Hi, we need an industrial camera drone, an octocopter with guarded propellers, for our imaging experiments on bridges and buildings. We build our own kit, for ourselves and the partner labs, so plan on 50 a year. Aim for a build cost of about €9,000 each, without camera and batteries. A technician has to be able to change a damaged arm with hand tools and no soldering.

It carries a 0.7 kg mirrorless camera: 149 mm wide over its strap lug, 105 high and 108 deep with its lens, 1/4-20 UNC thread underneath, 92 mm from the grip end. The picture has to stay steady. The camera must look anywhere from the horizon to straight down, turn round and round without an end stop, and swing at 360°/s. Ready to fly, I want the whole thing under 11 kg, inside a 1.1 m square and under 0.8 m high, so it fits our van racks. The labs all charge 22.2 V packs, so use that voltage; the rotors may draw 4,230 W at full throttle. One run takes about five minutes, so seven minutes of hover will do. Please also give us at least three outlets at pack voltage, 4 A each, for ordinary 4 mm plugs, because everyone adds instruments.

We fly in dry weather only, but close to walls. If it drifts against a flat wall, the blades mustn't touch it. If one motor stops, it has to stay up long enough to land. It should take a 1 m/s touchdown on level ground with no help from the rotors, and the camera must never reach the ground, wherever it happens to be pointing.

**Design reasoning**

**What it must lift and survive**

1. **Weight.** I estimate 9.4 kg with packs and camera, plus 0.3 kg of cables: 9.7 kg, or 95 N. With one motor dead, its arm still has to lift a quarter of that, 23.8 N.

2. **Touchdown.** At 1 m/s a leg that gives only 5 mm stops the drone at 1²/(2 × 0.005) = 100 m/s², about 10 g. Rigid legs therefore lose, and the feet are sprung and damped.

**Eight rotors inside 1.1 m**

3. **Four coaxial pairs in an X.** Eight rotors in a flat ring, guarded and held to 1.1 m, could have propellers of about 287 mm. Their discs total 0.52 m², the same as four pairs of 406 mm. But the flat ring fills the whole square and needs eight arms and roots. The pairs need four arms and about 970 mm.

4. **Power.** Each motor gives 0.6 N m at 6,900 rpm, or 434 W. Eight give 3.47 kW, which at 82% efficiency takes 4.23 kW. A pair lifts 45 N, so all four lift 180 N, 1.9 times the weight. A lone rotor has half the pair's power: 45 × 0.5^(2/3) = 28 N, above the 23.8 N needed.

5. **Guards.** Three upright bows and a flat hoop stand outside each pair. Square to a side of the drone, the bows reach 239 × cos 14° = 232 mm from the motor axis and the blades 203 mm. The rotors lean 3° inward, which brings the lower blades about 2 mm further out. So a flat wall meets the guard about 27 mm before the blades. At a 15° lean it is 232 − (203 × cos 15° + 61 × sin 15°) = 20 mm.

**A frame the price allows**

6. **Phenolic laminate for sheet and tube.** Carbon-epoxy would be much stiffer, but the €9,000 aim speaks against it for this many pieces. An arm is a 25 × 23 mm tube. At the end of its root sleeve, 45 N × 177 mm on a section modulus of 435 mm³ gives 18 MPa. With a modulus of about 7 GPa the tip lifts some 2 mm. That softness is the price of the laminate.

7. **Arms that draw off.** Each arm sits between two milled cheeks, on a cross bolt and two tail pins 37 mm further in. At full thrust the pins share 45 × 199/37 = 242 N. The cheeks are open outward at the bolt, so the arm leaves with the bolt still in it.

**Feet that give**

8. **Trailing rockers.** Each skid's pivot lies 97 mm inboard and 68 mm above the ground, so friction can lock it only above 97/68 = 1.4. At rest the damper's coil and a tension spring give 93 N × 51 mm + 20 N × 24.5 mm = 5.2 N m. That is 54 N at the skid, against a standing load of 48 N, so the drone stands on its stops.

9. **Landing load.** A skid rising at 1 m/s moves the damper at 0.53 m/s; at 500 N s/m that adds 263 N. Each skid then carries 193 N, and the drone feels 4.1 g. That is on slippery ground: with a friction of 0.5 it is 193 N × 97/(97 − 34) = 297 N and 6.2 g, though the grip also unbends the leg. The leg tube is worst loaded at its lower knuckle collar. A 1 mm wall would bear 193 N × 177 mm / 435 mm³ = 79 MPa there, with little margin; the 1.5 mm wall has 614 mm³ and bears 56 MPa. If the full load comes on one end of a skid, its tube bears 193 N × 196 mm / 166 mm³ = 228 MPa, or 392 MPa with that grip. Laminate would break, so the skids are 7075-T6, which yields at about 500 MPa.

**A camera that turns without end**

10. **Three direct drives of one design.** Geared servos would put backlash in the picture. Pan turns about 2 kg at a radius of about 80 mm, 0.013 kg m². Reaching 360°/s in 0.2 s takes 0.41 N m; roll and tilt turn less. Each motor is rated at 0.42 N m and 360°/s. Each shaft runs in a 6805 and a 6803 bearing, and the far side of the cradle in a 695. A slip ring in the pan shaft removes the end stop.

11. **Balance.** A camera 5 mm off its axis would cost 0.7 × 9.81 × 0.005 = 0.034 N m all the time. So the camera slides ±9 mm, a weight behind the yoke ±13 mm and the pan arm ±4 mm.

12. **Isolation.** The gimbal stands on four silicone balls of 4.5 N/mm. With about 2.7 kg on them it bounces at 13 Hz, far below the rotors' 80-odd turns a second in hover.

**190 A, and no soldering in the field**

13. Two 6.2 Ah packs each supply the rotors with 95 A through a 110 A connector. A six-layer heavy-copper board feeds eight speed controllers and four pairs of fused outlets in the hub's rim. Two supply pairs and two signal leads run through each arm, held off its edges by printed combs, and end in plugs under the lid. The motors, controllers, radios, dampers and bearings are bought.

**Making 50 a year without tooling**

- Sheet pieces: routed laminate, mostly 2 mm. Ring, lid, deck and controller seats are 1.5, rocker cheeks 2.5 and the gimbal's spider 3. Walls have tabs that locate them for bonding.
- Tubes: sawn, and drilled in jigs where pins or bolts pass. Legs, struts and stubs have 1.5 mm walls, the others 1 mm. The skids are 7075-T6, all other tubes laminate.
- Collars, arm-root cheeks and gimbal arms: milled 6061-T6. One narrow collar serves in 20 places.
- Drive housings, bells and covers: turned 6061-T6; shafts are 7075-T6.
- Cradle: 3 mm 5052, laser cut and bent, then reamed in line at both ends.
- Rim panels, skid tees and buffer housings: PA12 printed from powder.

**Putting it together**

1. Build the three drives, then the gimbal on its rails.
2. Add the deck with its electronics, the shelf and the battery bay.
3. Build each arm complete with warning label, motors, guards and leads.
4. Solder the power board on the bench. Fit board, arms and rim to the hub floor, and set the hub on the bay.
5. Build the legs and push them up into their blocks. Close the ring and lid.
6. Fit packs and camera, balance the gimbal, check motor directions, and fit the propellers last.

To change an arm: lift the lid, pull four plugs, take out two thumb screws, slacken the cross bolt and draw the arm outward. A leg is changed at its knuckle.

**Check against the brief**

The changes called for below are not yet in the model: it still has the legs that stand in the picture.

- Under 11 kg: met on the estimate, 9.7 kg; weigh the first one.
- 1.1 m square, 0.8 m high: met, about 970 mm and 694 mm.
- 0.7 kg camera, 1/4-20 thread: met; its 149 mm go between cradle walls 161 mm apart.
- 22.2 V: met. 4,230 W: to be tested; the estimate uses all of it.
- Seven minutes' hover: to be tested. Hover takes 4,230 × (95/180)^1.5 = 1.6 kW; 80% of 275 Wh lasts about 8 minutes. Three outlets at 4 A take 266 W more and, with the electronics, leave just under 7, so for that the packs must be larger.
- One motor out: to be tested, 28 N against 23.8 N.
- Flat wall: met, about 27 mm to spare when level and 20 mm at a 15° lean; the guards' give under a push is to be tested. Poles and hands can still get in between the arms. The manual and a label round each arm therefore tell people to stand clear while the rotors are armed, and the pilot to keep away from poles. This stays open: the labs must agree to it, or the hoops be closed all round.
- Horizon to straight down, endless pan: the travel is met, 15° up to 120° down. A clear view all round is missed: looking sideways, the fixed legs stand in the picture, so the drone has to turn instead. Would the labs accept that? If not, the legs must be changed to clear the view before release. If the nose drops more than 15°, a forward horizon shot is lost. So the flight computer is set to limit the lean to 15° while filming, which costs speed. Whether the front guards and blades then show at the top of the picture is to be tested; if they do, the limit must be lower.
- 360°/s: met by the drives' rating. Steady picture: to be tested, with the arms' vibration.
- 1 m/s touchdown: to be tested. The leg tube bears 56 MPa. The struts, at the knuckle, and the gimbal's spider may come close to 79 MPa, which would leave them little margin; both have to be worked out with the ground's grip, and thickened if need be. The skid's tube stands a full load on one end at a friction of 0.5; before release, tee, stub and leg have to be worked out for that load too. If the rubber caps grip much harder, slippery ones must replace them.
- Camera off the ground: met when standing, with 137 mm when level and about 85 mm at full roll. In a hard landing, to be tested: about 50 mm is left at full roll with the feet fully in, and the legs' flex takes part of that. The skid tees' sockets just touch at that point and must be flattened there.
- Dry weather: met; the motors are open.
- Arm change with hand tools: met, with a complete spare arm.
- Three outlets of 4 A: met, four pairs of sockets. Their 5 A in-line fuses are part of the wiring under the lid.
- €9,000: not costed; it has to be priced before release. Laminate, one drive design for three axes, shared collars and no moulds serve it.

design.py (build123d, millimetres) builds the pieces and their assembly, and ends with product, the parts list, where each made piece names the folder of its shop programs. Its other words: bodies: what moves as one, the first standing still; joins: how the copies of a body hold; joints: a tree, each at 0 in the pose drawn; stops: copies that meet at the end of a range; loops: pins that close a linkage; springs: their two ends; cables: drawn only; order: each copy with the way it comes from, and how far; show: about six seconds of the product at work; bends: pressed aside as the other moves; yearly: how many are made in a year; spec: the ratings, loads, sizes and flows of such a product; drives: what moves each axis; tools: tool points with their payload; balances: it walks, flies, swims or balances. Part 1 of 5:

FILE: design.py
"""Coaxial X8 camera drone with propeller guards, sprung skids and a three-axis gimbal."""
import math
from collections import defaultdict

from build123d import *


# ---------------------------------------------------------------- stock and fasteners
CARBON = "phenolic laminate"
ALLOY, HARD_ALLOY = "aluminium 6061-T6", "aluminium 7075-T6"
LIGHT, THIN, MID, THICK = 1.5, 2, 2.5, 3
TUBE_D, TUBE_WALL, HEAVY_WALL = 25, 1, 1.5  # legs, and the pinned struts and stubs, take the landing and have the heavy wall
PLAY, PRINTED_PLAY = 0.1, 0.4  # of a tube in a machined bore, and in a printed one
PITCH = {2: 0.4, 2.5: 0.45, 3: 0.5, 4: 0.7}
CLEAR = {2: 2.4, 2.5: 2.9, 3: 3.4, 4: 4.5}
CLOSE = {3: 3.2, 4: 4.2}
TAPPING_PILOT, INSERT_D, INSERT_L = 2.3, 4, 6
SLOT_PLAY, RELIEF_R = 0.2, 1.35  # of a tab in its slot, and the reliefs at the tabs' roots
SLOT_W, OPEN_SLOT_W = THIN + SLOT_PLAY, 2.7
LEAD_IN, PILOT_PLAY = 0.4, 0.05
DOWEL_D, DOWEL_HOLE, DOWEL_L, DOWEL_OUT = 3, 3.02, 8, 3  # ISO 2338 m6: pressed into one piece, a sliding fit in the next
DOWEL_DEPTH = DOWEL_L - DOWEL_OUT + 0.5
POST_D, POST_THREAD = 6, 7.5
CLAMP_W, CLAMP_T, CLAMP_H, WIDE_CLAMP_H, CLAMP_SLIT, CLAMP_BOLT = 37, 7, 16, 19.7, 1, 15.5  # heights from the tube's axis
PIN_HOLE, CROSS_PIN_L = 3.1, 31.5  # a pin through collar and tube, shut in between the cheeks, keeps a strut or stub from turning

# ---------------------------------------------------------------- hub
HUB_R, HUB_Z, HUB_ROOM = 137.5, 550, 40.5
HUB_FLOOR_Z = HUB_Z + THIN
HUB_RING_Z = HUB_FLOOR_Z + HUB_ROOM
HUB_TOP_Z = HUB_RING_Z + LIGHT
LID_R, LID_SEAM, LID_POST_R = 92.5, 0.5, 81
LID_VENT, LID_VENT_AT = (22, 3), (44, 37)
SPARE_HOLE, LID_SPARE_D, LID_SPARE_Y, LID_SPARE_X = 2.5, 6, -60, 21  # fixing holes for accessories
RING_SPARES, RING_SLOT, RING_SLOT_AT = ((13, 97), (13, 127), (92, 38), (119, 47)), (16, OPEN_SLOT_W), (41, 112)
LID_KEY = 8  # a tab at the rear lets the lid, which carries the compass, go in one way only
NOTCH_W, NOTCH_R = 26, 121
ARM_ANGLES = (225, 315, 45, 135)  # front left, front right, rear right, rear left
RIM_WALL, RIM_HALF_ANGLE, RIM_LIP, RIM_LUG_R, RIM_LUG_H = 1.5, 35, 6, 128, 9
RIM_PEG_R, RIM_PEG_ANGLE, RIM_PEG_D = 133.5, 28, 3
SOCKET_HOLE, SOCKET_Z, SOCKET_SEAT, SOCKET_BOSS, SOCKET_L = 8.5, 18, 138, 4, 22
FRONT_SOCKETS, SIDE_SOCKETS = (-23.7, -17.3, 17.3, 23.7), (-3.2, 3.2)  # degrees from a panel's middle
MAST_Y, MAST_D, MAST_L, MAST_TIE_Z = 72, 4, 83, 645
MAST_FOOT_T, MAST_FOOT_H, MAST_BOSS_D, MAST_SCREW_R, MAST_SOCKET = 3, 14, 9, 16, 11
MAST_LEAD_AT, LID_GROMMET = (5, 50), (12, 8, 16)  # hole, bore and flange: the antenna's plug passes the bore
HARNESS_AT, HARNESS_GROMMET = (-98, 34), (20, 15, 25)
FLOOR_VENT_W, FLOOR_VENTS = 8, ((0, 0, 100), (12, 0, 100), (34, -6, 84), (46, -6, 84), (58, -6, 84))  # place and length; too narrow for a finger
FLOOR_REAR_WINDOW = [(24, 70), (42, 70), (42, 88), (58, 110), (24, 122)]  # on both sides
CLIP_H, CLIP_BORE, HUB_CLIP, DECK_CLIP = 20, 9, ((-78, 27), 161), ((-69, 24), 309)  # place and heading of the harness's clips
BOARD_R, BOARD_T, BOARD_LIFT, BOARD_SCREW = 64, 2, 6, 23  # distribution board
BOARD_Z = HUB_FLOOR_Z + BOARD_LIFT
BOARD_TONGUE_W, BOARD_FRONT, BOARD_PROP = 96, -113, 6  # carries the battery sockets to the bay's mouth, with a screw at each corner and one between them
QS8_X, QS8_Y, QS8_PITCH, QS8_PIN, QS8_BODY, QS8_KEY = 30, -90, 16, 6, (31, 14), 4  # QS8 battery socket
XT60_R, XT60_Y, XT60_PITCH, XT60_PIN, XT60_PIN_AT = 41, 9, 7.2, 2.7, 3  # XT60 socket of each speed controller, along and beside its arm
XT60_BODY, XT60_KEY, XT60_L = (15.8, 8.3), 2.5, 16
FRONT_PADS = [(-14, -64), (-7, -64), (7, -64), (14, -64)]  # plus and minus in turn
SIDE_PADS = [(60, -4), (60, 4), (-60, 4), (-60, -4)]
MODULE_PADS = [(9, 59), (16, 58)]
GIMBAL_PADS = [(-9, 59), (-16, 58)]
AUX_HOLE = 1.6
TRAY_W, TRAY_LIFT = 56, 10
TRAY_Z = BOARD_Z + BOARD_T + TRAY_LIFT
COMPUTER, COMPUTER_PAD = (54, 39, 14), 2

# ---------------------------------------------------------------- arms: x along the tube from the motor axis
MOTOR_R, MOTOR_Z, DIHEDRAL = 355, 581, 3
ARM_IN, ARM_OUT = -207, 31
SLEEVE_IN, SLEEVE_OUT, SLEEVE_D, COLLAR_D, COLLAR_L = -243, -177, 30, 33, 4
ARM_BORE, TAIL_BORE, TAIL_BORE_L = TUBE_D - 2 * TUBE_WALL, 25.5, 18
CROSS_BOLT_X, LOCK_X = -199, -213
BOLT_SLEEVE, BOLT_SLEEVE_HOLE = (6, 4.1, 29.5), 6.1
TAIL_PIN_X, TAIL_PIN_D, TAIL_PIN_OUT, TAIL_SLOT_L = -236, 4, 3.5, 9.5  # with its lock screws out and its cross bolt slack, an arm draws off these pins
TAIL_COLLAR, TAIL_PRESS = (7, 1), 0.03  # the pin's collar lies sunk in the cheek, under the sleeve
SIGNAL_HOLE_X, SIGNAL_HOLE_D, SIGNAL_BORE = -214, 10, 8  # the throttle leads' plugs pass the bore
CHEEK_T, CHEEK_IN, CHEEK_OUT, CHEEK_NOSE_R, CHEEK_SCREWS = 6, 93.5, 133.5, 7.5, (97, 130)
CHEEK_POST, CHEEK_WAIST = 7, 12
CHEEK_Y = (SLEEVE_D + CHEEK_T) / 2
TIP_CLAMPS, TIP_PIN_HEAD = (-38, 25), (4, 0.8)  # a pin through each collar into the tube keeps the motors upright; its head lies sunk under the motor plate
POWER_D, SIGNAL_D, POWER_LANE, SIGNAL_LANE = 3.4, 1.8, (3, 5.6), (1.2, 9.4)  # the leads in an arm, and their places beside and above its axis
GUIDE_L, GUIDE_FLANGE, GUIDE_MOUTH = 4, (24.4, 1), 2.4  # a comb at each end of an arm holds the leads in these places
PLATE_IN, PLATE_W, FAN_R = -46, 44, 75
PLATE_Z = CLAMP_H + THIN
FAN_WINDOW, FAN_SCALLOP = [(31, 2.5), (55, 5), (51, 24), (31, 20)], 11
MOTOR_PCD, MOTOR_D, MOTOR_H, MOTOR_SHAFT, PROP_SCREW = 25, 47, 41, 4, 6  # 4 x M3 on 25 mm; propeller seat 2 x M3, 12 mm apart
MOTOR_OUTLET = (-22, 8)
MOTOR_BEARINGS = (3, 26)
PROP_HUB, PROP_CAP_T, PROP_PITCH = 5, 2, 137  # 16 x 5.4 inch
BLADE = [(8, 15, 4.6), (20, 19, 4), (38, 32, 3.2), (62, 41, 2.8), (100, 37, 2.4), (145, 28, 1.9), (180, 19, 1.4), (197, 12, 1), (203, 5, 0.7)]  # radius, chord, thickness
BLADE_ANGLES = ((92, 96), (101, 98), (100, 97), (88, 99))  # upper and lower blade of each arm, from the arm
ESC_IN, ESC_STEP, ESC_OUT, ESC_H, ESC_T, ESC_CHAMFER, ESC_PANEL = -42, -20, 30, 30, 9, 0.8, (30, 24, 0.6)
SEAT_X, SEAT_Y, SEAT_L, SEAT_TAB = sum(TIP_CLAMPS) / 2, (CLAMP_W - LIGHT) / 2, TIP_CLAMPS[1] - TIP_CLAMPS[0] - CLAMP_T - 1, 12  # under each controller, flush with the collars
SEAT_H = 2 * CLAMP_H - CLAMP_SLIT  # lower than the collars, so that the motor plates can close their slits
TIE_X, TIE_W, TIE_T, TIE_HEAD = 18, 3.6, 1.2, (6.2, 6.4, 4.6)  # a tie on each side of the motors goes round both controllers
FAN_ANGLES = (-31, 0, 31)
LABEL_X, LABEL_L, LABEL_T = -150, 40, 0.2  # warning label, wrapped round the bare part of the tube
GUARD_POST_R, GUARD_POST_ANGLE = 62, 15.5
TRUSS_IN, TRUSS_TAPER, TRUSS_NECK, TRUSS_TIP_H, TRUSS_BAR = 48.5, 84, 222, 4.5, 3.2
TRUSS_TAB_R, TRUSS_TAB = 61, 16
TRUSS_SCALLOP, TRUSS_SCALLOP_R = 7.5, 17  # room for the leads to turn
TRUSS_NODES = (85, 86, 104, 121, 137, 152, 166)
BOW_R, BOW_W, BOW_END_R, BOW_END_W, BOW_H = 239, 13, 222, 8, 158
BOW_BOLT_R, BOW_BOLT_Z = 232, 5.5
HOOP_IN, HOOP_OUT, HOOP_HALF_ANGLE = 225, 232, 33

# ---------------------------------------------------------------- bay and deck
SHELF_Z, SHELF_SPARES = 443, (112, 8)
BAY_Z = SHELF_Z + THIN
BAY_H = HUB_Z - BAY_Z
SHELF_W, SHELF_D, BAY_FLOOR_W, BAY_FRONT, BAY_REAR = 444, 86, 176, -115, 68
WALL_X, WALL_FRONT, WALL_REAR, BACK_Y = 76.75, -100, 66, 59  # middles of the walls
WALL_TABS, BACK_TABS, BAY_TAB = (-70, 20), (-25, 25), 20
BACK_EAR_X, BACK_EAR_H = 84, 24
BAY_POSTS = [(x, y) for x in (-70, 70) for y in (-106, 44)]
LIP_Y, LIP_H, LIP_TABS = -109.5, 8, (-40, 40)
PACK, PACK_PAD = (64, 160, 37), (120, 6.8, 20)  # 6S 6.2 Ah packs; foam on the bay's back, 10 thick when free, keeps packs of 157 to 163 against the lip
PACK_Y = LIP_Y + (THIN + PACK[1]) / 2
SHELF_WINDOW, SHELF_WINDOW_YS = (48, 42), (-79, -25, 27)  # under the packs
STRAP_W, STRAP_T, STRAP_YS = 38, 1.2, (-79, -25)
DECK_W, DECK_D, DECK_Z, DECK_HOLE = 248, 126, 400, 70
DECK_TOP_Z = DECK_Z + LIGHT
DECK_POSTS = [(x, y) for x in (-70, 70) for y in (-52, 52)]
RAIL_D, RAIL_X, RAIL_Z, RAIL_L = 12, 77.5, 384, 156  # gimbal rails: 12 mm, 155 mm apart
RADIO_X, RADIO_Y, AERIAL_OUT, AERIAL_L = 44, 50, 18, 100
SMA_D, SMA_PITCH, SMA_L, SMA_FLATS = 6.35, 0.706, 7, 8  # SMA socket, 1/4-36 UNS
BULKHEAD_Y, BULKHEAD_HOLE, BULKHEAD_NUT, BULKHEAD_H, DECK_LUG_R = 84, 6.5, 2, 9, 8  # the video aerial hangs from a lug behind the deck
VIDEO_AERIAL_L, VIDEO_AERIAL_HEAD = 83, (16, 20)
HANGER_Y, HANGER_T, HANGER_R, HANGER_SCREW, HANGER_SLIT, HANGER_LUG, HANGER_PINCH_Z = 36, 6, 10, 8, 3.4, 7, -12

# ---------------------------------------------------------------- legs: (x, z) in the plane of a leg
STRUT_TOP, STRUT_LEAN, STRUT_FROM, STRUT_TO, STRUT_CLAMPS = (104, HUB_Z), 32, 10, 172, (146, 165)
BLOCK_W, BLOCK_L, BLOCK_BOLT, BLOCK_THREAD, BLOCK_SCREWS = 32, 33, 25, 7, [(x, y) for x in (-10, 14.5) for y in (-12.5, 12.5)]
BLOCK_NECK, BLOCK_NECK_L, BLOCK_BORE = 30, 16, 20  # eight-sided round the strut, and hollow above it
LEG_TOP, LEG_LEAN, LEG_L, KNUCKLE_CLAMPS, FOOT_CLAMPS = (197, 391), 19, 328, (12, 58), (297, 316)
SHELF_BLOCK_X, SHELF_BLOCK = 213, 10
SKID_AT, SKID_D, SKID_L, SKID_CAP_D = (394, 12), 16, 456, 24
STUB_LEAN, STUB_FROM, STUB_TO, STUB_CLAMPS = 239, 14, 87, (51, 81)
TEE_L, TEE_D, TEE_SOCKET_D, TEE_SOCKET_L = 64, 23, 31, 42
FOOT_PIVOT, FOOT_STOP, FOOT_SWING, PIVOT_D = (297, 68), (324, 85), 18, 8  # low and far inboard, so that the skid's grip on the ground cannot lock it
THRUST_WASHER = (16, 8.4, 1)
SPRING_TOP, SPRING_END, DAMPER_TOP = (267, 107), (274, 55), (319, 128)
DAMPER_STATION = (52, -25.5)
SPRING_D, SPRING_WIRE, SPRING_COILS = 9, 1.2, 26  # close wound, 1.7 N/mm: 20 N as fitted, 33 N at the stop
BUSH_D, BUSH_NECK_D, BUSH_NECK_L = 7, 5, 3
LONG_BUSH_L = WIDE_CLAMP_H - 0.3  # beside the slit of the upper foot collar: the cheeks come down on these bushes as it closes
EYE_D, EYE_W, DAMPER_D, DAMPER_BORE, DAMPER_ROD = 11, 5.8, 14, 11, 3.5
EYE_SLEEVE_D, EYE_SPACER_D, EYE_PLAY = 7, 10, 0.3
COIL_D, COIL_WIRE, COIL_TURNS, COIL_PRELOAD = 20, 2.4, 8, 12  # round the damper, 7.8 N/mm: 93 N as fitted, 225 N at the stop
COIL_SEAT, BUMP_D, BUMP_L = 14, 9, 5  # the coil's seats from each eye, and the bump rubber on the rod

# ---------------------------------------------------------------- gimbal
BUFFER_AT, BUFFER_D, BUFFER_H, BUFFER_Z = (88, 60), 17, 10, 344.5  # hollow silicone balls as loaded, 1.4 lower than free: 13 Hz
BUFFER_WALL, BUFFER_NECK, BUFFER_FLANGE_D = 1.5, 9, 13
CUP_IN, CUP_OUT, CUP_W, CUP_TOP, CUP_WALL, CUP_PINCH_Z, CUP_LUG, CUP_RING = -9, 24, 30, -13, 2.5, 11.5, 6, 8
SPIDER_Z = BUFFER_Z + BUFFER_H
SPIDER_R, SPIDER_ARM, SPIDER_WAIST = 33, 18, 63
SPIDER_WINDOW_X, SPIDER_WINDOW = 44, (22, 64)
PAN_Z = SPIDER_Z + THICK
CAMERA_Z, TILT_Y = 197, -33  # the tilt axis lies ahead of the pan axis, to balance the roll drive
ROLL_Y, TILT_X = 94, 68  # from where the roll and tilt axes meet, as are the yoke's and the cradle's sizes
ROLL_RANGE, TILT_RANGE, OVERTRAVEL, GIMBAL_SPEED = (-40, 40), (-120, 15), 5, 360
# one drive for all three axes: z from the mounting face to the cover
DRIVE_D, HOUSING_L, FRONT_WALL, BEARING_LIP, DRIVE_PCD, COVER_PCD = 58, 34, 8, 1, 47, 54
SPIGOT_D, SPIGOT_L, SPIGOT_RECESS = 40, 1, 1.2
BOSS_D, FOOT_W, FOOT_H, WAIST_D, WAIST = 42, 8, 6.5, 54, (9, 16)  # the housing is open between its four feet, and waisted behind them
MOUNT_THREAD, COVER_THREAD, OUTPUT_THREAD = 5.8, 5, 8
STATOR_D, STATOR_Z, STATOR_L, WINDING_L, WINDING_ROOM = 50, 13, 14, 4, 48.8
ROTOR_BORE, ROTOR_Z, ROTOR_L, ROTOR_LAND = 26, 11, 18, 3.5
WINDOW_Z, WINDOW_L, WINDOW_D, WINDOW_R = 18, 12, 32, 34
FRONT_BEARING, REAR_BEARING, IDLER_BEARING = (25, 37, 7), (17, 26, 5), (5, 13, 4)  # 6805, 6803, 695
PRESS, SLIDE, BOND = 0.005, 0.01, 0.02  # inner rings are pressed; the rear outer ring slides on a wave washer, the other two are bonded
REAR_BEARING_Z, BELL_SPIGOT_L, BELL_RIM, BELL_TOP, BELL_LEAD_AT, BELL_LEAD_D = 30, 2, 36.5, 37.5, (11, 16.2), 8
DRIVER_D, DRIVER_BORE, DRIVER_T, DRIVER_PLAY, DRIVER_LIFT = 45, 24, 1, 0.1, 0.4  # the encoder's board is centred in the bell's rim and stands on three lugs
DRIVER_SCREW_R, DRIVER_SCREW_ANGLES, DRIVER_HOLE, DRIVER_LUG_W = 19.5, (25, 135, 285), 2.2, 5  # uneven, so that it fits one way only
HEAT_PAD, HEAT_PAD_R, HEAT_PAD_ANGLE = (8, 12, 0.5), 17.5, 210
SHAFT_OUT, SHAFT_END, SHAFT_BORE, SHAFT_COLLAR, SHAFT_WAIST, OUTPUT_PCD = -7, 40, 13, 28, 17, 19
COVER_D, COVER_BORE, COVER_ROOM, COVER_WALL, COVER_SEAT, COVER_NOTCH = 50, 48, 7, 1, 3.5, 24
SLIP_RING_D, SLIP_RING_L, SLIP_RING_STUB, SLIP_RING_WALL, SLIP_RING_FLANGE, SLIP_RING_PCD = 12.4, 36, 5, 3, (24, 2), 18
PILOT_D, PILOT_L = 25.05, 1
MOUNT_T, MOUNT_BORE, MOUNT_SINK, MOUNT_SINK_D, STOP_R, STOP_D, STOP_SLOT = 5, 26, 2, 6.2, 17, 4, 5
STOP_PIN_L, STOP_PIN_IN, STOP_PIN_DEPTH = 10, 6, 6.5  # the roll stop is bonded in a blind hole
STOP_SCREW, STOP_SPACER = 2.5, 1.6  # the head of a cap screw is the tilt stop
DRUM_D, DRUM_NECK_D, DRUM_BORE, DRUM_Z, DRUM_H, DRUM_WEB, DRUM_SCREW = 40, 31, 27, 305, 31, 5, (11, 12.5)
DRUM_CHAMBER_D, DRUM_CHAMBER = 37, (10, 29)
DRUM_TOP = PAN_Z + SHAFT_OUT + PILOT_L
PAN_ARM_W, PAN_PAD_T, PAN_PAD, TONGUE_TOP, TONGUE_LEAD, LEAD_HOLE = 30, 6, 21, 70, 40, 12
PAN_SLIDE = 4  # each way under the drum, to balance pan
TRIM_SCREW, TRIM_THREAD = (83.5, 58.5), 11  # behind and above the tilt axis
TONGUE_SCREWS = [(x, z) for x in (-8, 8) for z in (53, 64)]  # above the roll axis
TONGUE_DOWELS = [(0, 51.5), (0, 65.5)]
YOKE_Y, YOKE_T, YOKE_H, YOKE_LEFT, YOKE_SCREW, YOKE_DOWEL, YOKE_LEAD_Y = 78, 10, 26, -112, 4, 9.5, 70
TILT_ARM_WINDOW = (27, 60)
WEIGHT_X, WEIGHT_SLIDE, WEIGHT_D, WEIGHT_L, WEIGHT_THREAD = -85, 13, 20, 20, 8  # slides behind the yoke, to balance the tilt drive in roll
IDLER_T, IDLER_R, IDLER_PIN_D, IDLER_SHOULDER, IDLER_PIN_L, IDLER_SPIGOT = 8, 15, 10, 9.5, 21, (6, 2.5)
CRADLE_T, CRADLE_BEND, CRADLE_LEFT, CRADLE_FLOOR, CRADLE_D, CRADLE_TOP = 3, 3, -106, -40, 52, 34
CRADLE_RIGHT = TILT_X + SHAFT_OUT
CAMERA_Y, CAMERA_SLIDE = 8.5, 9  # where the camera balances in tilt, and its travel each way
TRIPOD_D = 6.35  # 1/4-20 UNC
BRACE_Z, BRACE_H, BRACE_SCREW_YS = 23, 22, (-18, 0)
CAMERA_LEFT, CAMERA_RIGHT, CAMERA_FRONT, CAMERA_BACK, GRIP_FRONT, LENS_Z, LENS_FRONT = -92, 54, -18, 26, -46, 6, -74  # from the camera screw

BELOW = (Align.CENTER, Align.CENTER, Align.MAX)
ABOVE = (Align.CENTER, Align.CENTER, Align.MIN)
UP, DOWN, RIGHT, LEFT, REAR, FRONT = (0, 0, 1), (0, 0, -1), (1, 0, 0), (-1, 0, 0), (0, 1, 0), (0, -1, 0)


# ================================================================ places and features that many pieces share
def polar(r, angle):
    return r * math.cos(math.radians(angle)), r * math.sin(math.radians(angle))


def turned(point, angle):
    v = Vector(*point).rotate(Axis.Z, angle)
    return v.X, v.Y


def bolt_circle(d, start=45):
    return [polar(d / 2, start + 90 * k) for k in range(4)]


def corners(x, y):
    return [(i * x, j * y) for i in (-1, 1) for j in (-1, 1)]


def facing(point, way, x_dir=None):
    """A place at the point whose z points that way."""
    return Location(Plane(origin=point, x_dir=x_dir, z_dir=way))


def along(start, lean, s, beside=0):
    """A point s along a tube that leans from the plumb line, and beside it."""
    sin, cos = math.sin(math.radians(lean)), math.cos(math.radians(lean))
    return start[0] + s * sin + beside * cos, start[1] - s * cos + beside * sin


def strut(s, beside=0):
    return along(STRUT_TOP, STRUT_LEAN, s, beside)


def leg(s, beside=0):
    return along(LEG_TOP, LEG_LEAN, s, beside)


def stub(s, beside=0):
    return along(SKID_AT, STUB_LEAN, s, beside)


def clamp_bolts(tube, stations):
    return [tube(s, side * CLAMP_BOLT) for s in stations for side in (-1, 1)]


def from_point(origin, points):
    return [(p[0] - origin[0], p[1] - origin[1]) for p in points]


def on_arm(x):
    """Radius and height over the hub floor of a point on the arm's axis."""
    dr, dz = polar(x, DIHEDRAL)
    return MOTOR_R + dr, MOTOR_Z + dz - HUB_FLOOR_Z


def rounded(points, radius):
    """A polygon with all corners rounded."""
    twice_area = sum(a[0] * b[1] - a[1] * b[0] for a, b in zip(points, points[1:] + points[:1]))
    with BuildSketch(mode=Mode.PRIVATE) as shape:
        Polygon(*(points if twice_area > 0 else points[::-1]), align=None)
        fillet(shape.vertices(), radius)
    return shape.sketch


def inset(points, by):
    """A convex polygon with its sides moved inward."""
    ring = [Vector(*p) for p in points]
    out = []
    for a, b, c in zip(ring[-1:] + ring, ring, ring[1:] + ring[:1]):
        u, v = (a - b).normalized(), (c - b).normalized()
        p = b + (u + v) * (by / u.cross(v).length)
        out.append((p.X, p.Y))
    return out


def keyed(width, height, key):
    """A connector's section: the corners at its minus pole are cut off, so that it mates one way only."""
    x, y = width / 2, height / 2
    return [(-x, -y), (x - key, -y), (x, key - y), (x, y - key), (x - key, y), (-x, y)]


def window(points, radius):
    add(rounded(points, radius), mode=Mode.SUBTRACT)


def holes(points, d):
    with Locations(*points):
        Circle(d / 2, mode=Mode.SUBTRACT)


def tab_slots(points, tab, angle=0, sheet=THIN):
    with Locations(*points):
        SlotCenterToCenter(tab - 0.6, sheet + SLOT_PLAY, rotation=angle, mode=Mode.SUBTRACT)


def tabs(points, length):
    """Tabs on an edge along x, with a relief at each root."""
    for x, y in points:
        with Locations((x, y)):
            Rectangle(length, 2 * THIN)
        holes([(x + side * (length / 2 + RELIEF_R), y) for side in (-1, 1)], 2 * RELIEF_R)


def arc_slot(centre, radius, start, sweep, width):
    with BuildLine(mode=Mode.PRIVATE) as path:
        CenterArc(centre, radius, start, sweep)
    SlotArc(path.edges()[0], width, mode=Mode.SUBTRACT)


def tapped(places, d, depth):
    """Blind threads, each against the z of its place, with two pitches of pilot under them."""
    with Locations(*places):
        Cylinder(d / 2, depth, align=BELOW, mode=Mode.SUBTRACT)
        Cylinder((d - PITCH[d]) / 2, depth + 2 * PITCH[d], align=BELOW, mode=Mode.SUBTRACT)


def drilled(places, d, depth):
    with Locations(*places):
        Cylinder(d / 2, depth, align=BELOW, mode=Mode.SUBTRACT)


def lead_in(places, d):
    with Locations(*places):
        Cone(d / 2, d / 2 + LEAD_IN, LEAD_IN, align=BELOW, mode=Mode.SUBTRACT)


def half_section(points):
    """The (radius, z) outline of a turned piece."""
    with BuildSketch(Plane.XZ, mode=Mode.PRIVATE) as section:
        Polygon(*points, align=None)
    return section.sketch


def groove(inner, outer, span):
    revolve(half_section([(inner / 2, span[0]), (outer / 2, span[0]), (outer / 2, span[1]), (inner / 2, span[1])]), Axis.Z, mode=Mode.SUBTRACT)


def ring(outer, inner, z0, z1):
    with BuildPart() as part:
        with BuildSketch(Plane.XY.offset(z0)):
            Circle(outer / 2)
            Circle(inner / 2, mode=Mode.SUBTRACT)
        extrude(amount=z1 - z0)
    return part.part


# ================================================================ hub
CHEEK_HOLES = [turned((r, side * CHEEK_Y), a) for a in ARM_ANGLES for r in CHEEK_SCREWS for side in (-1, 1)]
RIM_SCREWS = bolt_circle(2 * RIM_LUG_R, 0)
LID_POSTS = bolt_circle(2 * LID_POST_R)
BOARD_SCREWS = corners(BOARD_SCREW, BOARD_SCREW)
QS8_PLACES = [(side * QS8_X, QS8_Y) for side in (-1, 1)]
BOARD_PROPS = [(side * (BOARD_TONGUE_W / 2 - BOARD_PROP), BOARD_FRONT + BOARD_PROP) for side in (-1, 1)] + [(0, QS8_Y)]
MAST_SCREWS = [(x, MAST_Y + y) for x, y in bolt_circle(2 * MAST_SCREW_R)]
WALL_SLOTS = [(side * WALL_X, y) for side in (-1, 1) for y in WALL_TABS]
BACK_SLOTS = [(x, BACK_Y) for x in BACK_TABS]


def make_hub_floor():
    with BuildPart() as plate:
        with BuildSketch():
            Circle(HUB_R)
            holes(CHEEK_HOLES + RIM_SCREWS + LID_POSTS + BOARD_SCREWS + BOARD_PROPS + BAY_POSTS, CLEAR[3])
            holes([(side * (STRUT_TOP[0] + x), y) for side in (-1, 1) for x, y in BLOCK_SCREWS], CLEAR[3])
            holes([polar(RIM_PEG_R, 90 * k + side * RIM_PEG_ANGLE) for k in range(4) for side in (-1, 1)], CLEAR[3])
            holes([HARNESS_AT], HARNESS_GROMMET[0])
            tab_slots(WALL_SLOTS, BAY_TAB, 90)
            tab_slots(BACK_SLOTS, BAY_TAB)
            with Locations(*QS8_PLACES):  # a battery socket that is turned round does not pass
                window(keyed(QS8_BODY[0] + 1.5, QS8_BODY[1] + 1.5, QS8_KEY), 1.5)
            for x, y, length in FLOOR_VENTS:  # cooling air for the board
                with Locations(*{(-x, y), (x, y)}):
                    SlotOverall(length, FLOOR_VENT_W, rotation=90, mode=Mode.SUBTRACT)
            for side in (-1, 1):
                window([(side * x, y) for x, y in FLOOR_REAR_WINDOW], 5)
        extrude(amount=THIN)
    return plate.part


def make_hub_ring():
    with BuildPart() as plate:
        with BuildSketch() as outline:
            Circle(HUB_R)
            Circle(LID_R + LID_SEAM, mode=Mode.SUBTRACT)
            with Locations((0, LID_R)):
                RectangleRounded(LID_KEY + 2 * LID_SEAM, LID_KEY + 2 * LID_SEAM, 2 + LID_SEAM, mode=Mode.SUBTRACT)
            fillet([v for v in outline.vertices() if abs(v.Y - LID_R) < 1], 1)
            with PolarLocations(NOTCH_R + NOTCH_W, 4, 45):
                RectangleRounded(2 * NOTCH_W, NOTCH_W, 4, mode=Mode.SUBTRACT)
            holes(CHEEK_HOLES + RIM_SCREWS, CLEAR[3])
            holes([hole for spare in RING_SPARES for hole in corners(*spare)], SPARE_HOLE)
            with Locations(*corners(*RING_SLOT_AT)):
                SlotOverall(*RING_SLOT, mode=Mode.SUBTRACT)
        extrude(amount=LIGHT)
    return plate.part


def make_hub_lid():
    with BuildPart() as plate:
        with BuildSketch() as outline:
            Circle(LID_R)
            with Locations((0, LID_R)):
                RectangleRounded(LID_KEY, LID_KEY, 2)
            fillet([v for v in outline.vertices() if abs(v.Y - LID_R) < 1], 1 + LID_SEAM)
            holes(LID_POSTS + MAST_SCREWS, CLEAR[3])
            holes([MAST_LEAD_AT], LID_GROMMET[0])
            holes([(0, LID_SPARE_Y)], LID_SPARE_D)
            holes([(side * LID_SPARE_X, LID_SPARE_Y) for side in (-1, 1)], SPARE_HOLE)
            with Locations(*corners(*LID_VENT_AT)):
                SlotOverall(*LID_VENT, mode=Mode.SUBTRACT)
        extrude(amount=LIGHT)
    return plate.part


def rim_panel(sockets):
    """A quarter of the hub's wall, with lips, two screw lugs, two pegs and a boss for each socket."""
    inner, lip = HUB_R - RIM_WALL, HUB_R - RIM_LIP
    with BuildPart() as panel:
        with BuildSketch(Plane.XZ.rotated((0, 0, -RIM_HALF_ANGLE))):
            Polygon((lip, 0), (HUB_R, 0), (HUB_R, HUB_ROOM), (lip, HUB_ROOM), (lip, HUB_ROOM - RIM_WALL), (inner, HUB_ROOM - 2 * RIM_WALL),
                    (inner, 2 * RIM_WALL), (lip, RIM_WALL), align=None)
        revolve(axis=Axis.Z, revolution_arc=2 * RIM_HALF_ANGLE)
        for z in (0, HUB_ROOM - RIM_LUG_H):
            with BuildSketch(Plane.XY.offset(z)):
                with Locations((RIM_LUG_R, 0)):
                    Circle(4)
                    Rectangle(HUB_R - RIM_LUG_R - 1, 8, align=(Align.MIN, Align.CENTER))
                    Circle(TAPPING_PILOT / 2, mode=Mode.SUBTRACT)
            extrude(amount=RIM_LUG_H)
        with Locations(*[polar(RIM_PEG_R, side * RIM_PEG_ANGLE) for side in (-1, 1)]):
            Cylinder(RIM_PEG_D / 2, THIN, align=BELOW)
        seats = [facing((*polar(SOCKET_SEAT, a), SOCKET_Z), polar(1, a)) for a in sockets]
        with Locations(*seats):
            Cylinder(SOCKET_HOLE / 2 + 2, SOCKET_BOSS, align=BELOW)
        drilled(seats, SOCKET_HOLE, SOCKET_BOSS)
    return panel.part


def make_front_rim():
    return rim_panel(FRONT_SOCKETS)


def make_side_rim():
    return rim_panel(SIDE_SOCKETS)


def make_rear_rim():
    return rim_panel((0,))  # for the status lamp


def post_section(length):
    r = POST_D / 2
    return [(0, 0), (r - 0.3, 0), (r, 0.3), (r, length - 0.3), (r - 0.3, length), (0, length)]


def post(length):
    with BuildPart() as part:
        revolve(half_section(post_section(length)), Axis.Z)
        tapped([facing((0, 0, length), UP), facing((0, 0, 0), DOWN)], 3, POST_THREAD)
    return part.part


def make_lid_post():
    return post(HUB_ROOM)


def make_bay_post():
    return post(BAY_H)


def make_deck_post():
    return post(SHELF_Z - DECK_TOP_Z)


def make_guard_post():
    return post(2 * CLAMP_H)


MOTOR_PADS = [turned((XT60_R + XT60_PIN_AT, side * XT60_Y + pole * XT60_PITCH / 2), a) for a in ARM_ANGLES for side in (-1, 1) for pole in (-1, 1)]  # plus and minus in turn
BATTERY_PADS = [(x + pole * QS8_PITCH / 2, y) for x, y in QS8_PLACES for pole in (-1, 1)]  # plus is on the left of each socket
AUX_PADS = FRONT_PADS + SIDE_PADS + MODULE_PADS + GIMBAL_PADS
BATTERY_HOLE, MOTOR_HOLE = QS8_PIN + 0.5, XT60_PIN + 0.3


def make_power_board():
    with BuildPart() as board:
        with BuildSketch() as outline:
            Circle(BOARD_R)
            Rectangle(BOARD_TONGUE_W, -BOARD_FRONT, align=(Align.CENTER, Align.MAX))
            fillet([v for v in outline.vertices() if v.Y < -1], 5)
            holes(BOARD_SCREWS + BOARD_PROPS, CLOSE[3])
            holes(BATTERY_PADS, BATTERY_HOLE)
            holes(MOTOR_PADS, MOTOR_HOLE)
            holes(AUX_PADS, AUX_HOLE)
        extrude(amount=BOARD_T)
    return board.part


def make_computer_tray():
    with BuildPart() as plate:
        with BuildSketch():
            RectangleRounded(TRAY_W, TRAY_W, 5)
            holes(BOARD_SCREWS, CLEAR[3])
        extrude(amount=THIN)
    return plate.part


def make_mast_foot():
    with BuildPart() as foot:
        with BuildSketch() as cross:
            for angle in (45, 135):
                SlotCenterToCenter(2 * MAST_SCREW_R, 8, rotation=angle)
            fillet(cross.vertices().sort_by_distance((0, 0))[:4], 3.5)
            holes(bolt_circle(2 * MAST_SCREW_R), CLEAR[3])
        extrude(amount=MAST_FOOT_T)
        Cylinder(MAST_BOSS_D / 2, MAST_FOOT_H, align=ABOVE)
        drilled([Pos(0, 0, MAST_FOOT_H)], MAST_D + PLAY, MAST_SOCKET)
    return foot.part


def make_mast():
    with BuildPart() as rod:
        Cylinder(MAST_D / 2, MAST_L, align=ABOVE)
    return rod.part


# ================================================================ tubes and clamps
def tube(d, wall, length, cross_holes=()):
    with BuildPart() as part:
        with BuildSketch():
            Circle(d / 2)
            Circle(d / 2 - wall, mode=Mode.SUBTRACT)
        extrude(amount=length)
        for z, hole in cross_holes:
            drilled([facing((0, d, z), REAR)], hole, 2 * d)
    return part.part


STRUT_PINS = STRUT_CLAMPS[:1]
STRUT_HOLES = [(BLOCK_BOLT - STRUT_FROM, CLOSE[3])] + [(s - STRUT_FROM, PIN_HOLE) for s in STRUT_PINS]
STUB_HOLES = [(s - STUB_FROM, PIN_HOLE) for s in STUB_CLAMPS]


def make_arm_tube():
    with BuildPart() as arm:
        add(tube(TUBE_D, TUBE_WALL, ARM_OUT - ARM_IN, [(CROSS_BOLT_X - ARM_IN, BOLT_SLEEVE_HOLE)]))
        drilled([facing((-TUBE_D / 2, 0, x - ARM_IN), LEFT) for x in TIP_CLAMPS], PIN_HOLE, 2 * TUBE_WALL)
    return arm.part


def make_strut_tube():
    return tube(TUBE_D, HEAVY_WALL, STRUT_TO - STRUT_FROM, STRUT_HOLES)


def make_leg_tube():
    return tube(TUBE_D, HEAVY_WALL, LEG_L)


def make_stub_tube():
    return tube(TUBE_D, HEAVY_WALL, STUB_TO - STUB_FROM, STUB_HOLES)


def make_skid_tube():
    return tube(SKID_D, TUBE_WALL, SKID_L)


def make_rail():
    return tube(RAIL_D, TUBE_WALL, RAIL_L)


def clamp_outline(height):
    """A ring between two columns, which take the bolts."""
    with BuildSketch(mode=Mode.PRIVATE) as outline:
        Circle(CLAMP_H)
        with GridLocations(2 * CLAMP_BOLT, 0, 2, 1):
            RectangleRounded(CLAMP_W - 2 * CLAMP_BOLT, 2 * height, 1)
        fillet([v for v in outline.vertices() if abs(math.hypot(v.X, v.Y) - CLAMP_H) < 0.01], 1.7)
        holes([(0, 0)], TUBE_D + PLAY)
    return outline.sketch


def tube_clamp(height):
    """A slit collar for a 25 mm tube along z; its bolts run along y, one of them across the slit."""
    with BuildPart() as clamp:
        with BuildSketch():
            add(clamp_outline(height))
            Rectangle(CLAMP_W, CLAMP_SLIT, align=(Align.MIN, Align.CENTER), mode=Mode.SUBTRACT)
        extrude(amount=CLAMP_T / 2, both=True)
        drilled([facing((side * CLAMP_BOLT, height, 0), REAR) for side in (-1, 1)], CLEAR[3], 2 * height)
        lead_in([facing((0, 0, way[2] * CLAMP_T / 2), way) for way in (UP, DOWN)], TUBE_D + PLAY)
    return clamp.part


TIP_PIN_SEAT = (TIP_PIN_HEAD[0] + 0.2, TIP_PIN_HEAD[1])


def make_tube_clamp():
    crown = [facing((0, CLAMP_H, 0), REAR)]
    with BuildPart() as clamp:
        add(tube_clamp(CLAMP_H))
        drilled(crown, DOWEL_HOLE, 2 * CLAMP_H)  # for a cross pin, or the headed pin at an arm's tip
        drilled(crown, *TIP_PIN_SEAT)
    return clamp.part


def make_wide_tube_clamp():
    return tube_clamp(WIDE_CLAMP_H)


def make_cross_pin():
    with BuildPart() as pin:
        Cylinder(DOWEL_D / 2, CROSS_PIN_L, align=ABOVE)
    return pin.part


TIP_PIN_L = CLAMP_H - ARM_BORE / 2  # it ends flush with the tube's bore
TIP_PIN_OUTSIDE = [(DOWEL_D / 2 - 0.2, 0), (DOWEL_D / 2, 0.2), (DOWEL_D / 2, TIP_PIN_L - TIP_PIN_HEAD[1]), (TIP_PIN_HEAD[0] / 2, TIP_PIN_L - TIP_PIN_HEAD[1]), (TIP_PIN_HEAD[0] / 2, TIP_PIN_L)]


def make_tip_pin():
    with BuildPart() as pin:
        revolve(half_section([(0, 0), *TIP_PIN_OUTSIDE, (0, TIP_PIN_L)]), Axis.Z)
    return pin.part


# ================================================================ arms and guards
SLEEVE_L, SLEEVE_SEAT = SLEEVE_OUT - SLEEVE_IN, ARM_IN - SLEEVE_IN
SLEEVE_OUTSIDE = [(SLEEVE_D / 2 - LEAD_IN, 0), (SLEEVE_D / 2, LEAD_IN), (SLEEVE_D / 2, SLEEVE_L - COLLAR_L - 1.5), (COLLAR_D / 2, SLEEVE_L - COLLAR_L),
                  (COLLAR_D / 2, SLEEVE_L - LEAD_IN), (COLLAR_D / 2 - LEAD_IN, SLEEVE_L)]
SLEEVE_INSIDE = [((TUBE_D + PLAY) / 2 + LEAD_IN, SLEEVE_L), ((TUBE_D + PLAY) / 2, SLEEVE_L - LEAD_IN), ((TUBE_D + PLAY) / 2, SLEEVE_SEAT),
                 (ARM_BORE / 2, SLEEVE_SEAT)]
SLEEVE_TAIL = [(ARM_BORE / 2, TAIL_BORE_L), (TAIL_BORE / 2, TAIL_BORE_L), (TAIL_BORE / 2, LEAD_IN), (TAIL_BORE / 2 + LEAD_IN, 0)]


def make_arm_sleeve():
    with BuildPart() as sleeve:
        revolve(half_section(SLEEVE_OUTSIDE + SLEEVE_INSIDE + SLEEVE_TAIL), Axis.Z)
        for x, d in ((CROSS_BOLT_X, BOLT_SLEEVE_HOLE), (LOCK_X, 4)):
            drilled([facing((0, SLEEVE_D, x - SLEEVE_IN), REAR)], d, 2 * SLEEVE_D)
        Box(TAIL_PIN_D + PILOT_PLAY, 2 * SLEEVE_D, TAIL_SLOT_L, align=ABOVE, mode=Mode.SUBTRACT)
        drilled([facing((-SLEEVE_D, 0, SIGNAL_HOLE_X - SLEEVE_IN), LEFT)], SIGNAL_HOLE_D, SLEEVE_D)
    return sleeve.part


def make_lead_guide():
    """The leads are pressed into its slots from the side; it then goes into the arm's bore, which closes the slots."""
    with BuildPart() as guide:
        Cylinder((ARM_BORE - PRINTED_PLAY) / 2, GUIDE_L, align=BELOW)
        chamfer(guide.edges().group_by(Axis.Z)[0], LEAD_IN)
        Cylinder(GUIDE_FLANGE[0] / 2, GUIDE_FLANGE[1], align=ABOVE)
        with BuildSketch():
            with Locations(*corners(*POWER_LANE)):
                Circle(POWER_D / 2)
            with Locations(*corners(POWER_LANE[0] + ARM_BORE / 4, POWER_LANE[1])):
                Rectangle(ARM_BORE / 2, GUIDE_MOUTH)
            with Locations((0, SIGNAL_LANE[1])):
                SlotCenterToCenter(2 * SIGNAL_LANE[0], SIGNAL_D)
                Rectangle(SIGNAL_D, ARM_BORE / 4, align=(Align.CENTER, Align.MIN))
        extrude(amount=GUIDE_L, both=True, mode=Mode.SUBTRACT)
    return guide.part


TAIL_PIN_SEAT = (TAIL_COLLAR[0] + 0.5, TAIL_COLLAR[1])


def make_root_cheek():
    nose, tail = on_arm(CROSS_BOLT_X), on_arm(TAIL_PIN_X)
    with BuildPart() as cheek:  # x is the radius from the hub's centre, y the height over its floor
        with BuildSketch() as outline:
            Polygon((CHEEK_IN, 0), (CHEEK_OUT, 0), (CHEEK_OUT, nose[1] - CHEEK_NOSE_R), (nose[0], nose[1] - CHEEK_NOSE_R), (nose[0], nose[1] + CHEEK_NOSE_R),
                    (CHEEK_OUT, nose[1] + CHEEK_NOSE_R), (CHEEK_OUT, HUB_ROOM), (CHEEK_IN, HUB_ROOM), align=None)
            fillet([v for v in outline.vertices() if abs(v.X - CHEEK_OUT) < 0.01 and 1 < v.Y < HUB_ROOM - 1], 3.5)
            with Locations(nose):
                Circle(CHEEK_NOSE_R)
            with Locations(*[((CHEEK_IN + CHEEK_OUT) / 2, tail[1] + side * (CHEEK_WAIST + HUB_ROOM) / 2) for side in (-1, 1)]):  # lightened between the screws
                RectangleRounded(CHEEK_OUT - CHEEK_IN - 2 * CHEEK_POST, HUB_ROOM, 5, mode=Mode.SUBTRACT)
            with Locations(on_arm(CROSS_BOLT_X + CHEEK_NOSE_R)):  # open, so that the cross bolt leaves with the arm
                SlotCenterToCenter(2 * CHEEK_NOSE_R, CLOSE[4], rotation=DIHEDRAL, mode=Mode.SUBTRACT)
            holes([on_arm(LOCK_X)], CLOSE[4])
            holes([tail], TAIL_PIN_D)
        extrude(amount=CHEEK_T)
        drilled([facing((*tail, CHEEK_T), UP), facing((*tail, 0), DOWN)], *TAIL_PIN_SEAT)  # in both faces, so that one cheek serves left and right
        tapped([facing((r, y, CHEEK_T / 2), way) for r in CHEEK_SCREWS for y, way in ((0, FRONT), (HUB_ROOM, REAR))], 3, POST_THREAD)
    return cheek.part


TAIL_SHANK_R = (TAIL_PIN_D + TAIL_PRESS) / 2
TAIL_PIN_SHANK = [(TAIL_SHANK_R - LEAD_IN, -CHEEK_T), (TAIL_SHANK_R, LEAD_IN - CHEEK_T), (TAIL_SHANK_R, -TAIL_COLLAR[1]), (TAIL_COLLAR[0] / 2, -TAIL_COLLAR[1])]
TAIL_PIN_NOSE = [(TAIL_COLLAR[0] / 2, 0), (TAIL_PIN_D / 2, 0), (TAIL_PIN_D / 2, TAIL_PIN_OUT - LEAD_IN), (TAIL_PIN_D / 2 - LEAD_IN, TAIL_PIN_OUT)]


def make_tail_pin():
    with BuildPart() as pin:  # z = 0 is the cheek's inner face
        revolve(half_section([(0, -CHEEK_T), *TAIL_PIN_SHANK, *TAIL_PIN_NOSE, (0, TAIL_PIN_OUT)]), Axis.Z)
    return pin.part


TIP_BOLTS = [(x, side * CLAMP_BOLT) for x in TIP_CLAMPS for side in (-1, 1)]
GUARD_POSTS = [polar(GUARD_POST_R, side * GUARD_POST_ANGLE) for side in (-1, 1)]


def make_motor_plate():
    half = [(PLATE_IN, PLATE_W / 2), (TIP_CLAMPS[1] - 2, PLATE_W / 2), turned((FAN_R, 7), FAN_ANGLES[2]), (FAN_R, 15)]
    with BuildPart() as plate:
        with BuildSketch():
            add(rounded([(x, -y) for x, y in half] + half[::-1], 5))
            holes(TIP_BOLTS + GUARD_POSTS + bolt_circle(MOTOR_PCD, 0), CLEAR[3])
            holes([(0, 0)], 10)
            for angle in FAN_ANGLES:
                tab_slots([polar(TRUSS_TAB_R, angle)], TRUSS_TAB, angle)
            tab_slots([(SEAT_X, side * SEAT_Y) for side in (-1, 1)], SEAT_TAB, sheet=LIGHT)
            for side in (-1, 1):
                window([(x, side * y) for x, y in FAN_WINDOW], 3)
            with PolarLocations(FAN_R + FAN_SCALLOP / 4, 2, -GUARD_POST_ANGLE, 4 * GUARD_POST_ANGLE):
                Circle(FAN_SCALLOP, mode=Mode.SUBTRACT)
            with Locations((-27, 0)):  # lightening
                SlotOverall(22, 9, rotation=90, mode=Mode.SUBTRACT)
        extrude(amount=THIN)
    return plate.part


def make_controller_seat():
    with BuildPart() as seat:  # stands between the collars, with a tab in each motor plate
        with BuildSketch():
            RectangleRounded(SEAT_L, SEAT_H, 1)
            tabs([(0, side * SEAT_H / 2) for side in (-1, 1)], SEAT_TAB)
        extrude(amount=LIGHT / 2, both=True)
    return seat.part


def truss_height(r):
    return CLAMP_H - (CLAMP_H - TRUSS_TIP_H) * max(r - TRUSS_TAPER, 0) / (TRUSS_NECK - TRUSS_TAPER)


def make_guard_truss():
    pad = BOW_BOLT_Z + 4
    chord = lambda r, side: (r, side * (truss_height(r) - TRUSS_BAR / 2))
    nodes = [chord(r, (-1) ** k) for k, r in enumerate(TRUSS_NODES)]
    half = [(TRUSS_IN, CLAMP_H), (TRUSS_TAPER, CLAMP_H), (TRUSS_NECK, TRUSS_TIP_H), (HOOP_IN + 3, pad), (BOW_R - 2, pad)]
    with BuildPart() as truss:  # x is the radius from the motor axis
        with BuildSketch() as outline:
            Polygon(*[(x, -y) for x, y in half], *half[::-1], align=None)
            fillet([v for v in outline.vertices() if v.X > TRUSS_TAPER + 1], 3)
            tabs([(TRUSS_TAB_R, side * CLAMP_H) for side in (-1, 1)], TRUSS_TAB)
            holes([(TRUSS_IN + TRUSS_SCALLOP - TRUSS_SCALLOP_R, 0)], 2 * TRUSS_SCALLOP_R)
            for r0, r1 in ((62, 71), (74, 83)):
                window([(r, side * (CLAMP_H - 4.5)) for r, side in ((r0, -1), (r1, -1), (r1, 1), (r0, 1))], 3)
            for k in range(len(nodes) - 2):
                window(inset(nodes[k:k + 3], TRUSS_BAR / 2), 1.6)
            window(inset([nodes[-2], chord(196, -1), chord(196, 1), nodes[-1]], TRUSS_BAR / 2), 2)
            with Locations((HOOP_IN + 10, 0)):  # takes the hoop
                SlotCenterToCenter(19.4, SLOT_W, mode=Mode.SUBTRACT)
            holes([(BOW_BOLT_R, side * BOW_BOLT_Z) for side in (-1, 1)], CLEAR[2.5])
        extrude(amount=THIN / 2, both=True)
    return truss.part

def make_guard_bow():
    end = (BOW_END_R - BOW_BOLT_R, (BOW_H - BOW_END_W) / 2)
    out = polar(BOW_END_W / 2, 18)
    outer, inner, tip = (end[0] + out[0], end[1] + out[1]), (end[0] - out[0], end[1] - out[1]), (end[0] - out[1], end[1] + out[0])
    flip = lambda p: (p[0], -p[1])
    with BuildPart() as bow:
        with BuildSketch():
            with BuildLine():
                ThreePointArc(flip(outer), (BOW_R - BOW_BOLT_R, 0), outer)
                ThreePointArc(outer, tip, inner)
                ThreePointArc(inner, (BOW_R - BOW_W - BOW_BOLT_R, 0), flip(inner))
                ThreePointArc(flip(inner), flip(tip), flip(outer))
            make_face()
            with Locations((HOOP_OUT - BOW_BOLT_R - 10, 0)):  # closes over the hoop
                SlotCenterToCenter(19.4, SLOT_W, mode=Mode.SUBTRACT)
            holes([(0, side * BOW_BOLT_Z) for side in (-1, 1)], CLEAR[2.5])
        extrude(amount=THIN)
    return bow.part


def make_guard_hoop():
    with BuildPart() as hoop:
        with BuildSketch():
            with BuildLine(mode=Mode.PRIVATE) as path:
                CenterArc((0, 0), (HOOP_IN + HOOP_OUT) / 2, -HOOP_HALF_ANGLE, 2 * HOOP_HALF_ANGLE)
            SlotArc(path.edges()[0], HOOP_OUT - HOOP_IN)
        extrude(amount=THIN / 2, both=True)
    return hoop.part


# ================================================================ bay and deck
STRUT_HOLE_X = STRUT_TOP[0] + (HUB_Z - SHELF_Z - THIN / 2) * math.tan(math.radians(STRUT_LEAN))
STRAP_X = PACK[0] + STRAP_T / 2
HANGER_SCREWS = [(x + side * HANGER_SCREW, y) for x, y in corners(RAIL_X, HANGER_Y) for side in (-1, 1)]


def make_shelf():
    with BuildPart() as plate:
        with BuildSketch() as outline:
            RectangleRounded(SHELF_W, SHELF_D, 10)
            with Locations((0, (BAY_FRONT + BAY_REAR) / 2)):
                RectangleRounded(BAY_FLOOR_W, BAY_REAR - BAY_FRONT, 4)
            fillet([v for v in outline.vertices() if abs(abs(v.X) - BAY_FLOOR_W / 2) + abs(abs(v.Y) - SHELF_D / 2) < 0.01], 20)
            holes(BAY_POSTS + DECK_POSTS + [(side * SHELF_BLOCK_X, 0) for side in (-1, 1)], CLEAR[3])
            holes(corners(*SHELF_SPARES), SPARE_HOLE)
            tab_slots(WALL_SLOTS, BAY_TAB, 90)
            tab_slots(BACK_SLOTS + [(x, LIP_Y) for x in LIP_TABS], BAY_TAB)
            with Locations((-STRUT_HOLE_X, 0), (STRUT_HOLE_X, 0)):
                SlotOverall(32, TUBE_D + 1, mode=Mode.SUBTRACT)
            with Locations(*[(side * STRAP_X, y) for side in (-1, 1) for y in STRAP_YS]):
                SlotCenterToCenter(STRAP_W, OPEN_SLOT_W, rotation=90, mode=Mode.SUBTRACT)
            with Locations(*[(side * PACK[0] / 2, y) for side in (-1, 1) for y in SHELF_WINDOW_YS]):
                RectangleRounded(*SHELF_WINDOW, 6, mode=Mode.SUBTRACT)
        extrude(amount=THIN)
    return plate.part


def make_bay_side():
    low, high, first, last, bar = BACK_EAR_H - 4, BAY_H - 7, WALL_FRONT + 6, BACK_Y - 9, 4
    step = (last - first) / 4
    nodes = [(first, high)] + [(first + k * step, high if k % 2 else low) for k in range(5)] + [(last, high)]
    with BuildPart() as wall:  # x runs to the rear
        with BuildSketch():
            Polygon((WALL_FRONT, 0), (WALL_REAR, 0), (WALL_REAR, BAY_H), (WALL_FRONT, BAY_H), align=None)
            tabs([(x, y) for x in WALL_TABS for y in (0, BAY_H)], BAY_TAB)
            with Locations((BACK_Y, 0)):
                SlotCenterToCenter(2 * BACK_EAR_H, SLOT_W, rotation=90, mode=Mode.SUBTRACT)
            for k in range(len(nodes) - 2):
                window(inset(nodes[k:k + 3], bar), 3)
            with Locations(*[(first + (k + 0.5) * step, low / 2 + 2) for k in range(4)]):
                SlotOverall(step - 2 * bar, low - 2 * bar, mode=Mode.SUBTRACT)
        extrude(amount=THIN / 2, both=True)
    return wall.part


def make_bay_back():
    edge, bar = WALL_X - THIN / 2 - 0.1, 4.5
    frame = [(-71, BACK_EAR_H - bar), (71, BACK_EAR_H - bar), (71, BAY_H - 4), (-71, BAY_H - 4)]
    middle = (0, (frame[0][1] + frame[2][1]) / 2)
    with BuildPart() as wall:
        with BuildSketch():
            Rectangle(2 * edge, BAY_H, align=(Align.CENTER, Align.MIN))
            Rectangle(2 * BACK_EAR_X, BACK_EAR_H, align=(Align.CENTER, Align.MIN))
            holes([(side * (edge + RELIEF_R), BACK_EAR_H) for side in (-1, 1)], 2 * RELIEF_R)
            tabs([(x, y) for x in BACK_TABS for y in (0, BAY_H)], BAY_TAB)
            holes([(x, BAY_H) for x, y in LID_POSTS[:2]], 8)  # clears two screw heads
            for a, b in zip(frame, frame[1:] + frame[:1]):
                window(inset([a, b, middle], bar), 3)
        extrude(amount=THIN / 2, both=True)
    return wall.part


def make_bay_lip():
    with BuildPart() as lip:  # the packs are lifted over it
        with BuildSketch() as outline:
            Rectangle(2 * PACK[0], LIP_H, align=(Align.CENTER, Align.MIN))
            fillet(outline.vertices().group_by(Axis.Y)[-1], 3)
            tabs([(x, 0) for x in LIP_TABS], BAY_TAB)
        extrude(amount=THIN / 2, both=True)
    return lip.part


def make_deck():
    with BuildPart() as plate:
        with BuildSketch() as outline:
            RectangleRounded(DECK_W, DECK_D, 4)
            SlotCenterPoint((0, BULKHEAD_Y / 2), (0, BULKHEAD_Y), 2 * DECK_LUG_R)
            fillet([v for v in outline.vertices() if abs(abs(v.X) - DECK_LUG_R) + abs(v.Y - DECK_D / 2) < 0.01], 10)
            holes([(0, BULKHEAD_Y)], BULKHEAD_HOLE)
            holes(DECK_POSTS + HANGER_SCREWS, CLEAR[3])
            holes([(0, 0)], DECK_HOLE)
            with Locations((-49, 0), (49, 0)):
                SlotOverall(56, 20, rotation=90, mode=Mode.SUBTRACT)
        extrude(amount=LIGHT)
    return plate.part


def make_rail_hanger():
    top, foot, wide = DECK_Z - RAIL_Z, HANGER_PINCH_Z - 4, HANGER_SCREW + 4
    half = [(HANGER_LUG, foot), (HANGER_LUG, -8), (HANGER_R, -4), (HANGER_R, 2), (wide, 6), (wide, top)]
    with BuildPart() as hanger:
        with BuildSketch():
            add(rounded(half + [(-x, y) for x, y in half[::-1]], 1.8))
            holes([(0, 0)], RAIL_D + PLAY)
            Rectangle(HANGER_SLIT, 2 * top, align=(Align.CENTER, Align.MAX), mode=Mode.SUBTRACT)
        extrude(amount=HANGER_T / 2, both=True)
        lead_in([Pos(0, 0, HANGER_T / 2)], RAIL_D + PLAY)
        tapped([facing((side * HANGER_SCREW, top, 0), REAR) for side in (-1, 1)], 3, POST_THREAD)
        drilled([facing((HANGER_LUG, HANGER_PINCH_Z, 0), RIGHT)], CLEAR[3], HANGER_LUG)
        drilled([facing((-HANGER_LUG, HANGER_PINCH_Z, 0), LEFT)], 3, HANGER_LUG)
    return hanger.part


# ================================================================ legs
DAMPER_END = stub(*DAMPER_STATION)
DAMPER_L = math.dist(DAMPER_TOP, DAMPER_END)
SPRING_SPAN = math.dist(SPRING_TOP, SPRING_END)
SHELF_BLOCK_AT = (SHELF_BLOCK_X, SHELF_Z - SHELF_BLOCK / 2)
BLOCK_FACE = facing((0, 0, 0), polar(1, 270 - STRUT_LEAN), polar(1, 180 - STRUT_LEAN))  # the face that lies under the hub


def block_side():
    rise = BLOCK_W / 2 * math.tan(math.radians(STRUT_LEAN))
    return rounded([(-BLOCK_W / 2, rise), (BLOCK_W / 2, -rise), (BLOCK_W / 2, BLOCK_L), (-BLOCK_W / 2, BLOCK_L)], 1)


def block_neck():
    with BuildSketch(mode=Mode.PRIVATE) as neck:
        RegularPolygon(BLOCK_NECK / 2, 8, major_radius=False, rotation=22.5)
    return neck.sketch


def make_strut_block():
    mouth = facing((0, BLOCK_L, 0), REAR, RIGHT)
    with BuildPart() as block:  # y runs down the strut
        extrude(block_side(), amount=BLOCK_W / 2, both=True)
        with BuildSketch(Plane(mouth)):
            Circle(BLOCK_W)
            add(block_neck(), mode=Mode.SUBTRACT)
        extrude(amount=-BLOCK_NECK_L, mode=Mode.SUBTRACT)
        drilled([mouth], TUBE_D + PLAY, BLOCK_L - STRUT_FROM)
        drilled([mouth], BLOCK_BORE, 2 * BLOCK_L)
        lead_in([mouth], TUBE_D + PLAY)
        drilled([Pos(0, BLOCK_BOLT, BLOCK_W / 2)], CLEAR[3], BLOCK_W)
        tapped([BLOCK_FACE * Pos(x, y) for x, y in BLOCK_SCREWS], 3, BLOCK_THREAD)
    return block.part


def make_shelf_block():
    with BuildPart() as block:
        Box(SHELF_BLOCK, SHELF_BLOCK, 2 * CLAMP_H)
        tapped([facing((0, 0, CLAMP_H), UP), facing((0, 0, -CLAMP_H), DOWN)], 3, POST_THREAD)
        drilled([facing((0, SHELF_BLOCK / 2, 0), REAR)], 3, SHELF_BLOCK)
    return block.part


def make_knuckle_cheek():
    here = lambda *points: from_point(LEG_TOP, points)
    with BuildPart() as cheek:
        with BuildSketch():
            add(rounded(here((153, SHELF_Z), (153, 424), leg(67, -21), leg(67, 21), (SHELF_W / 2, 385), (SHELF_W / 2, SHELF_Z)), 2))
            holes(here(*clamp_bolts(strut, STRUT_CLAMPS), *clamp_bolts(leg, KNUCKLE_CLAMPS), SHELF_BLOCK_AT), CLEAR[3])
            window(here((186, 388), (215, 395), (215, 416), (185, 399)), 2.5)
            window(here((159, 439), (163, 425), (184, 439)), 2)
            window(here(leg(18, -11), leg(18, 12), leg(44, 12)), 2)
            window(here(leg(25, -13), leg(51, -13), leg(51, 10)), 2)
        extrude(amount=THIN)
    return cheek.part
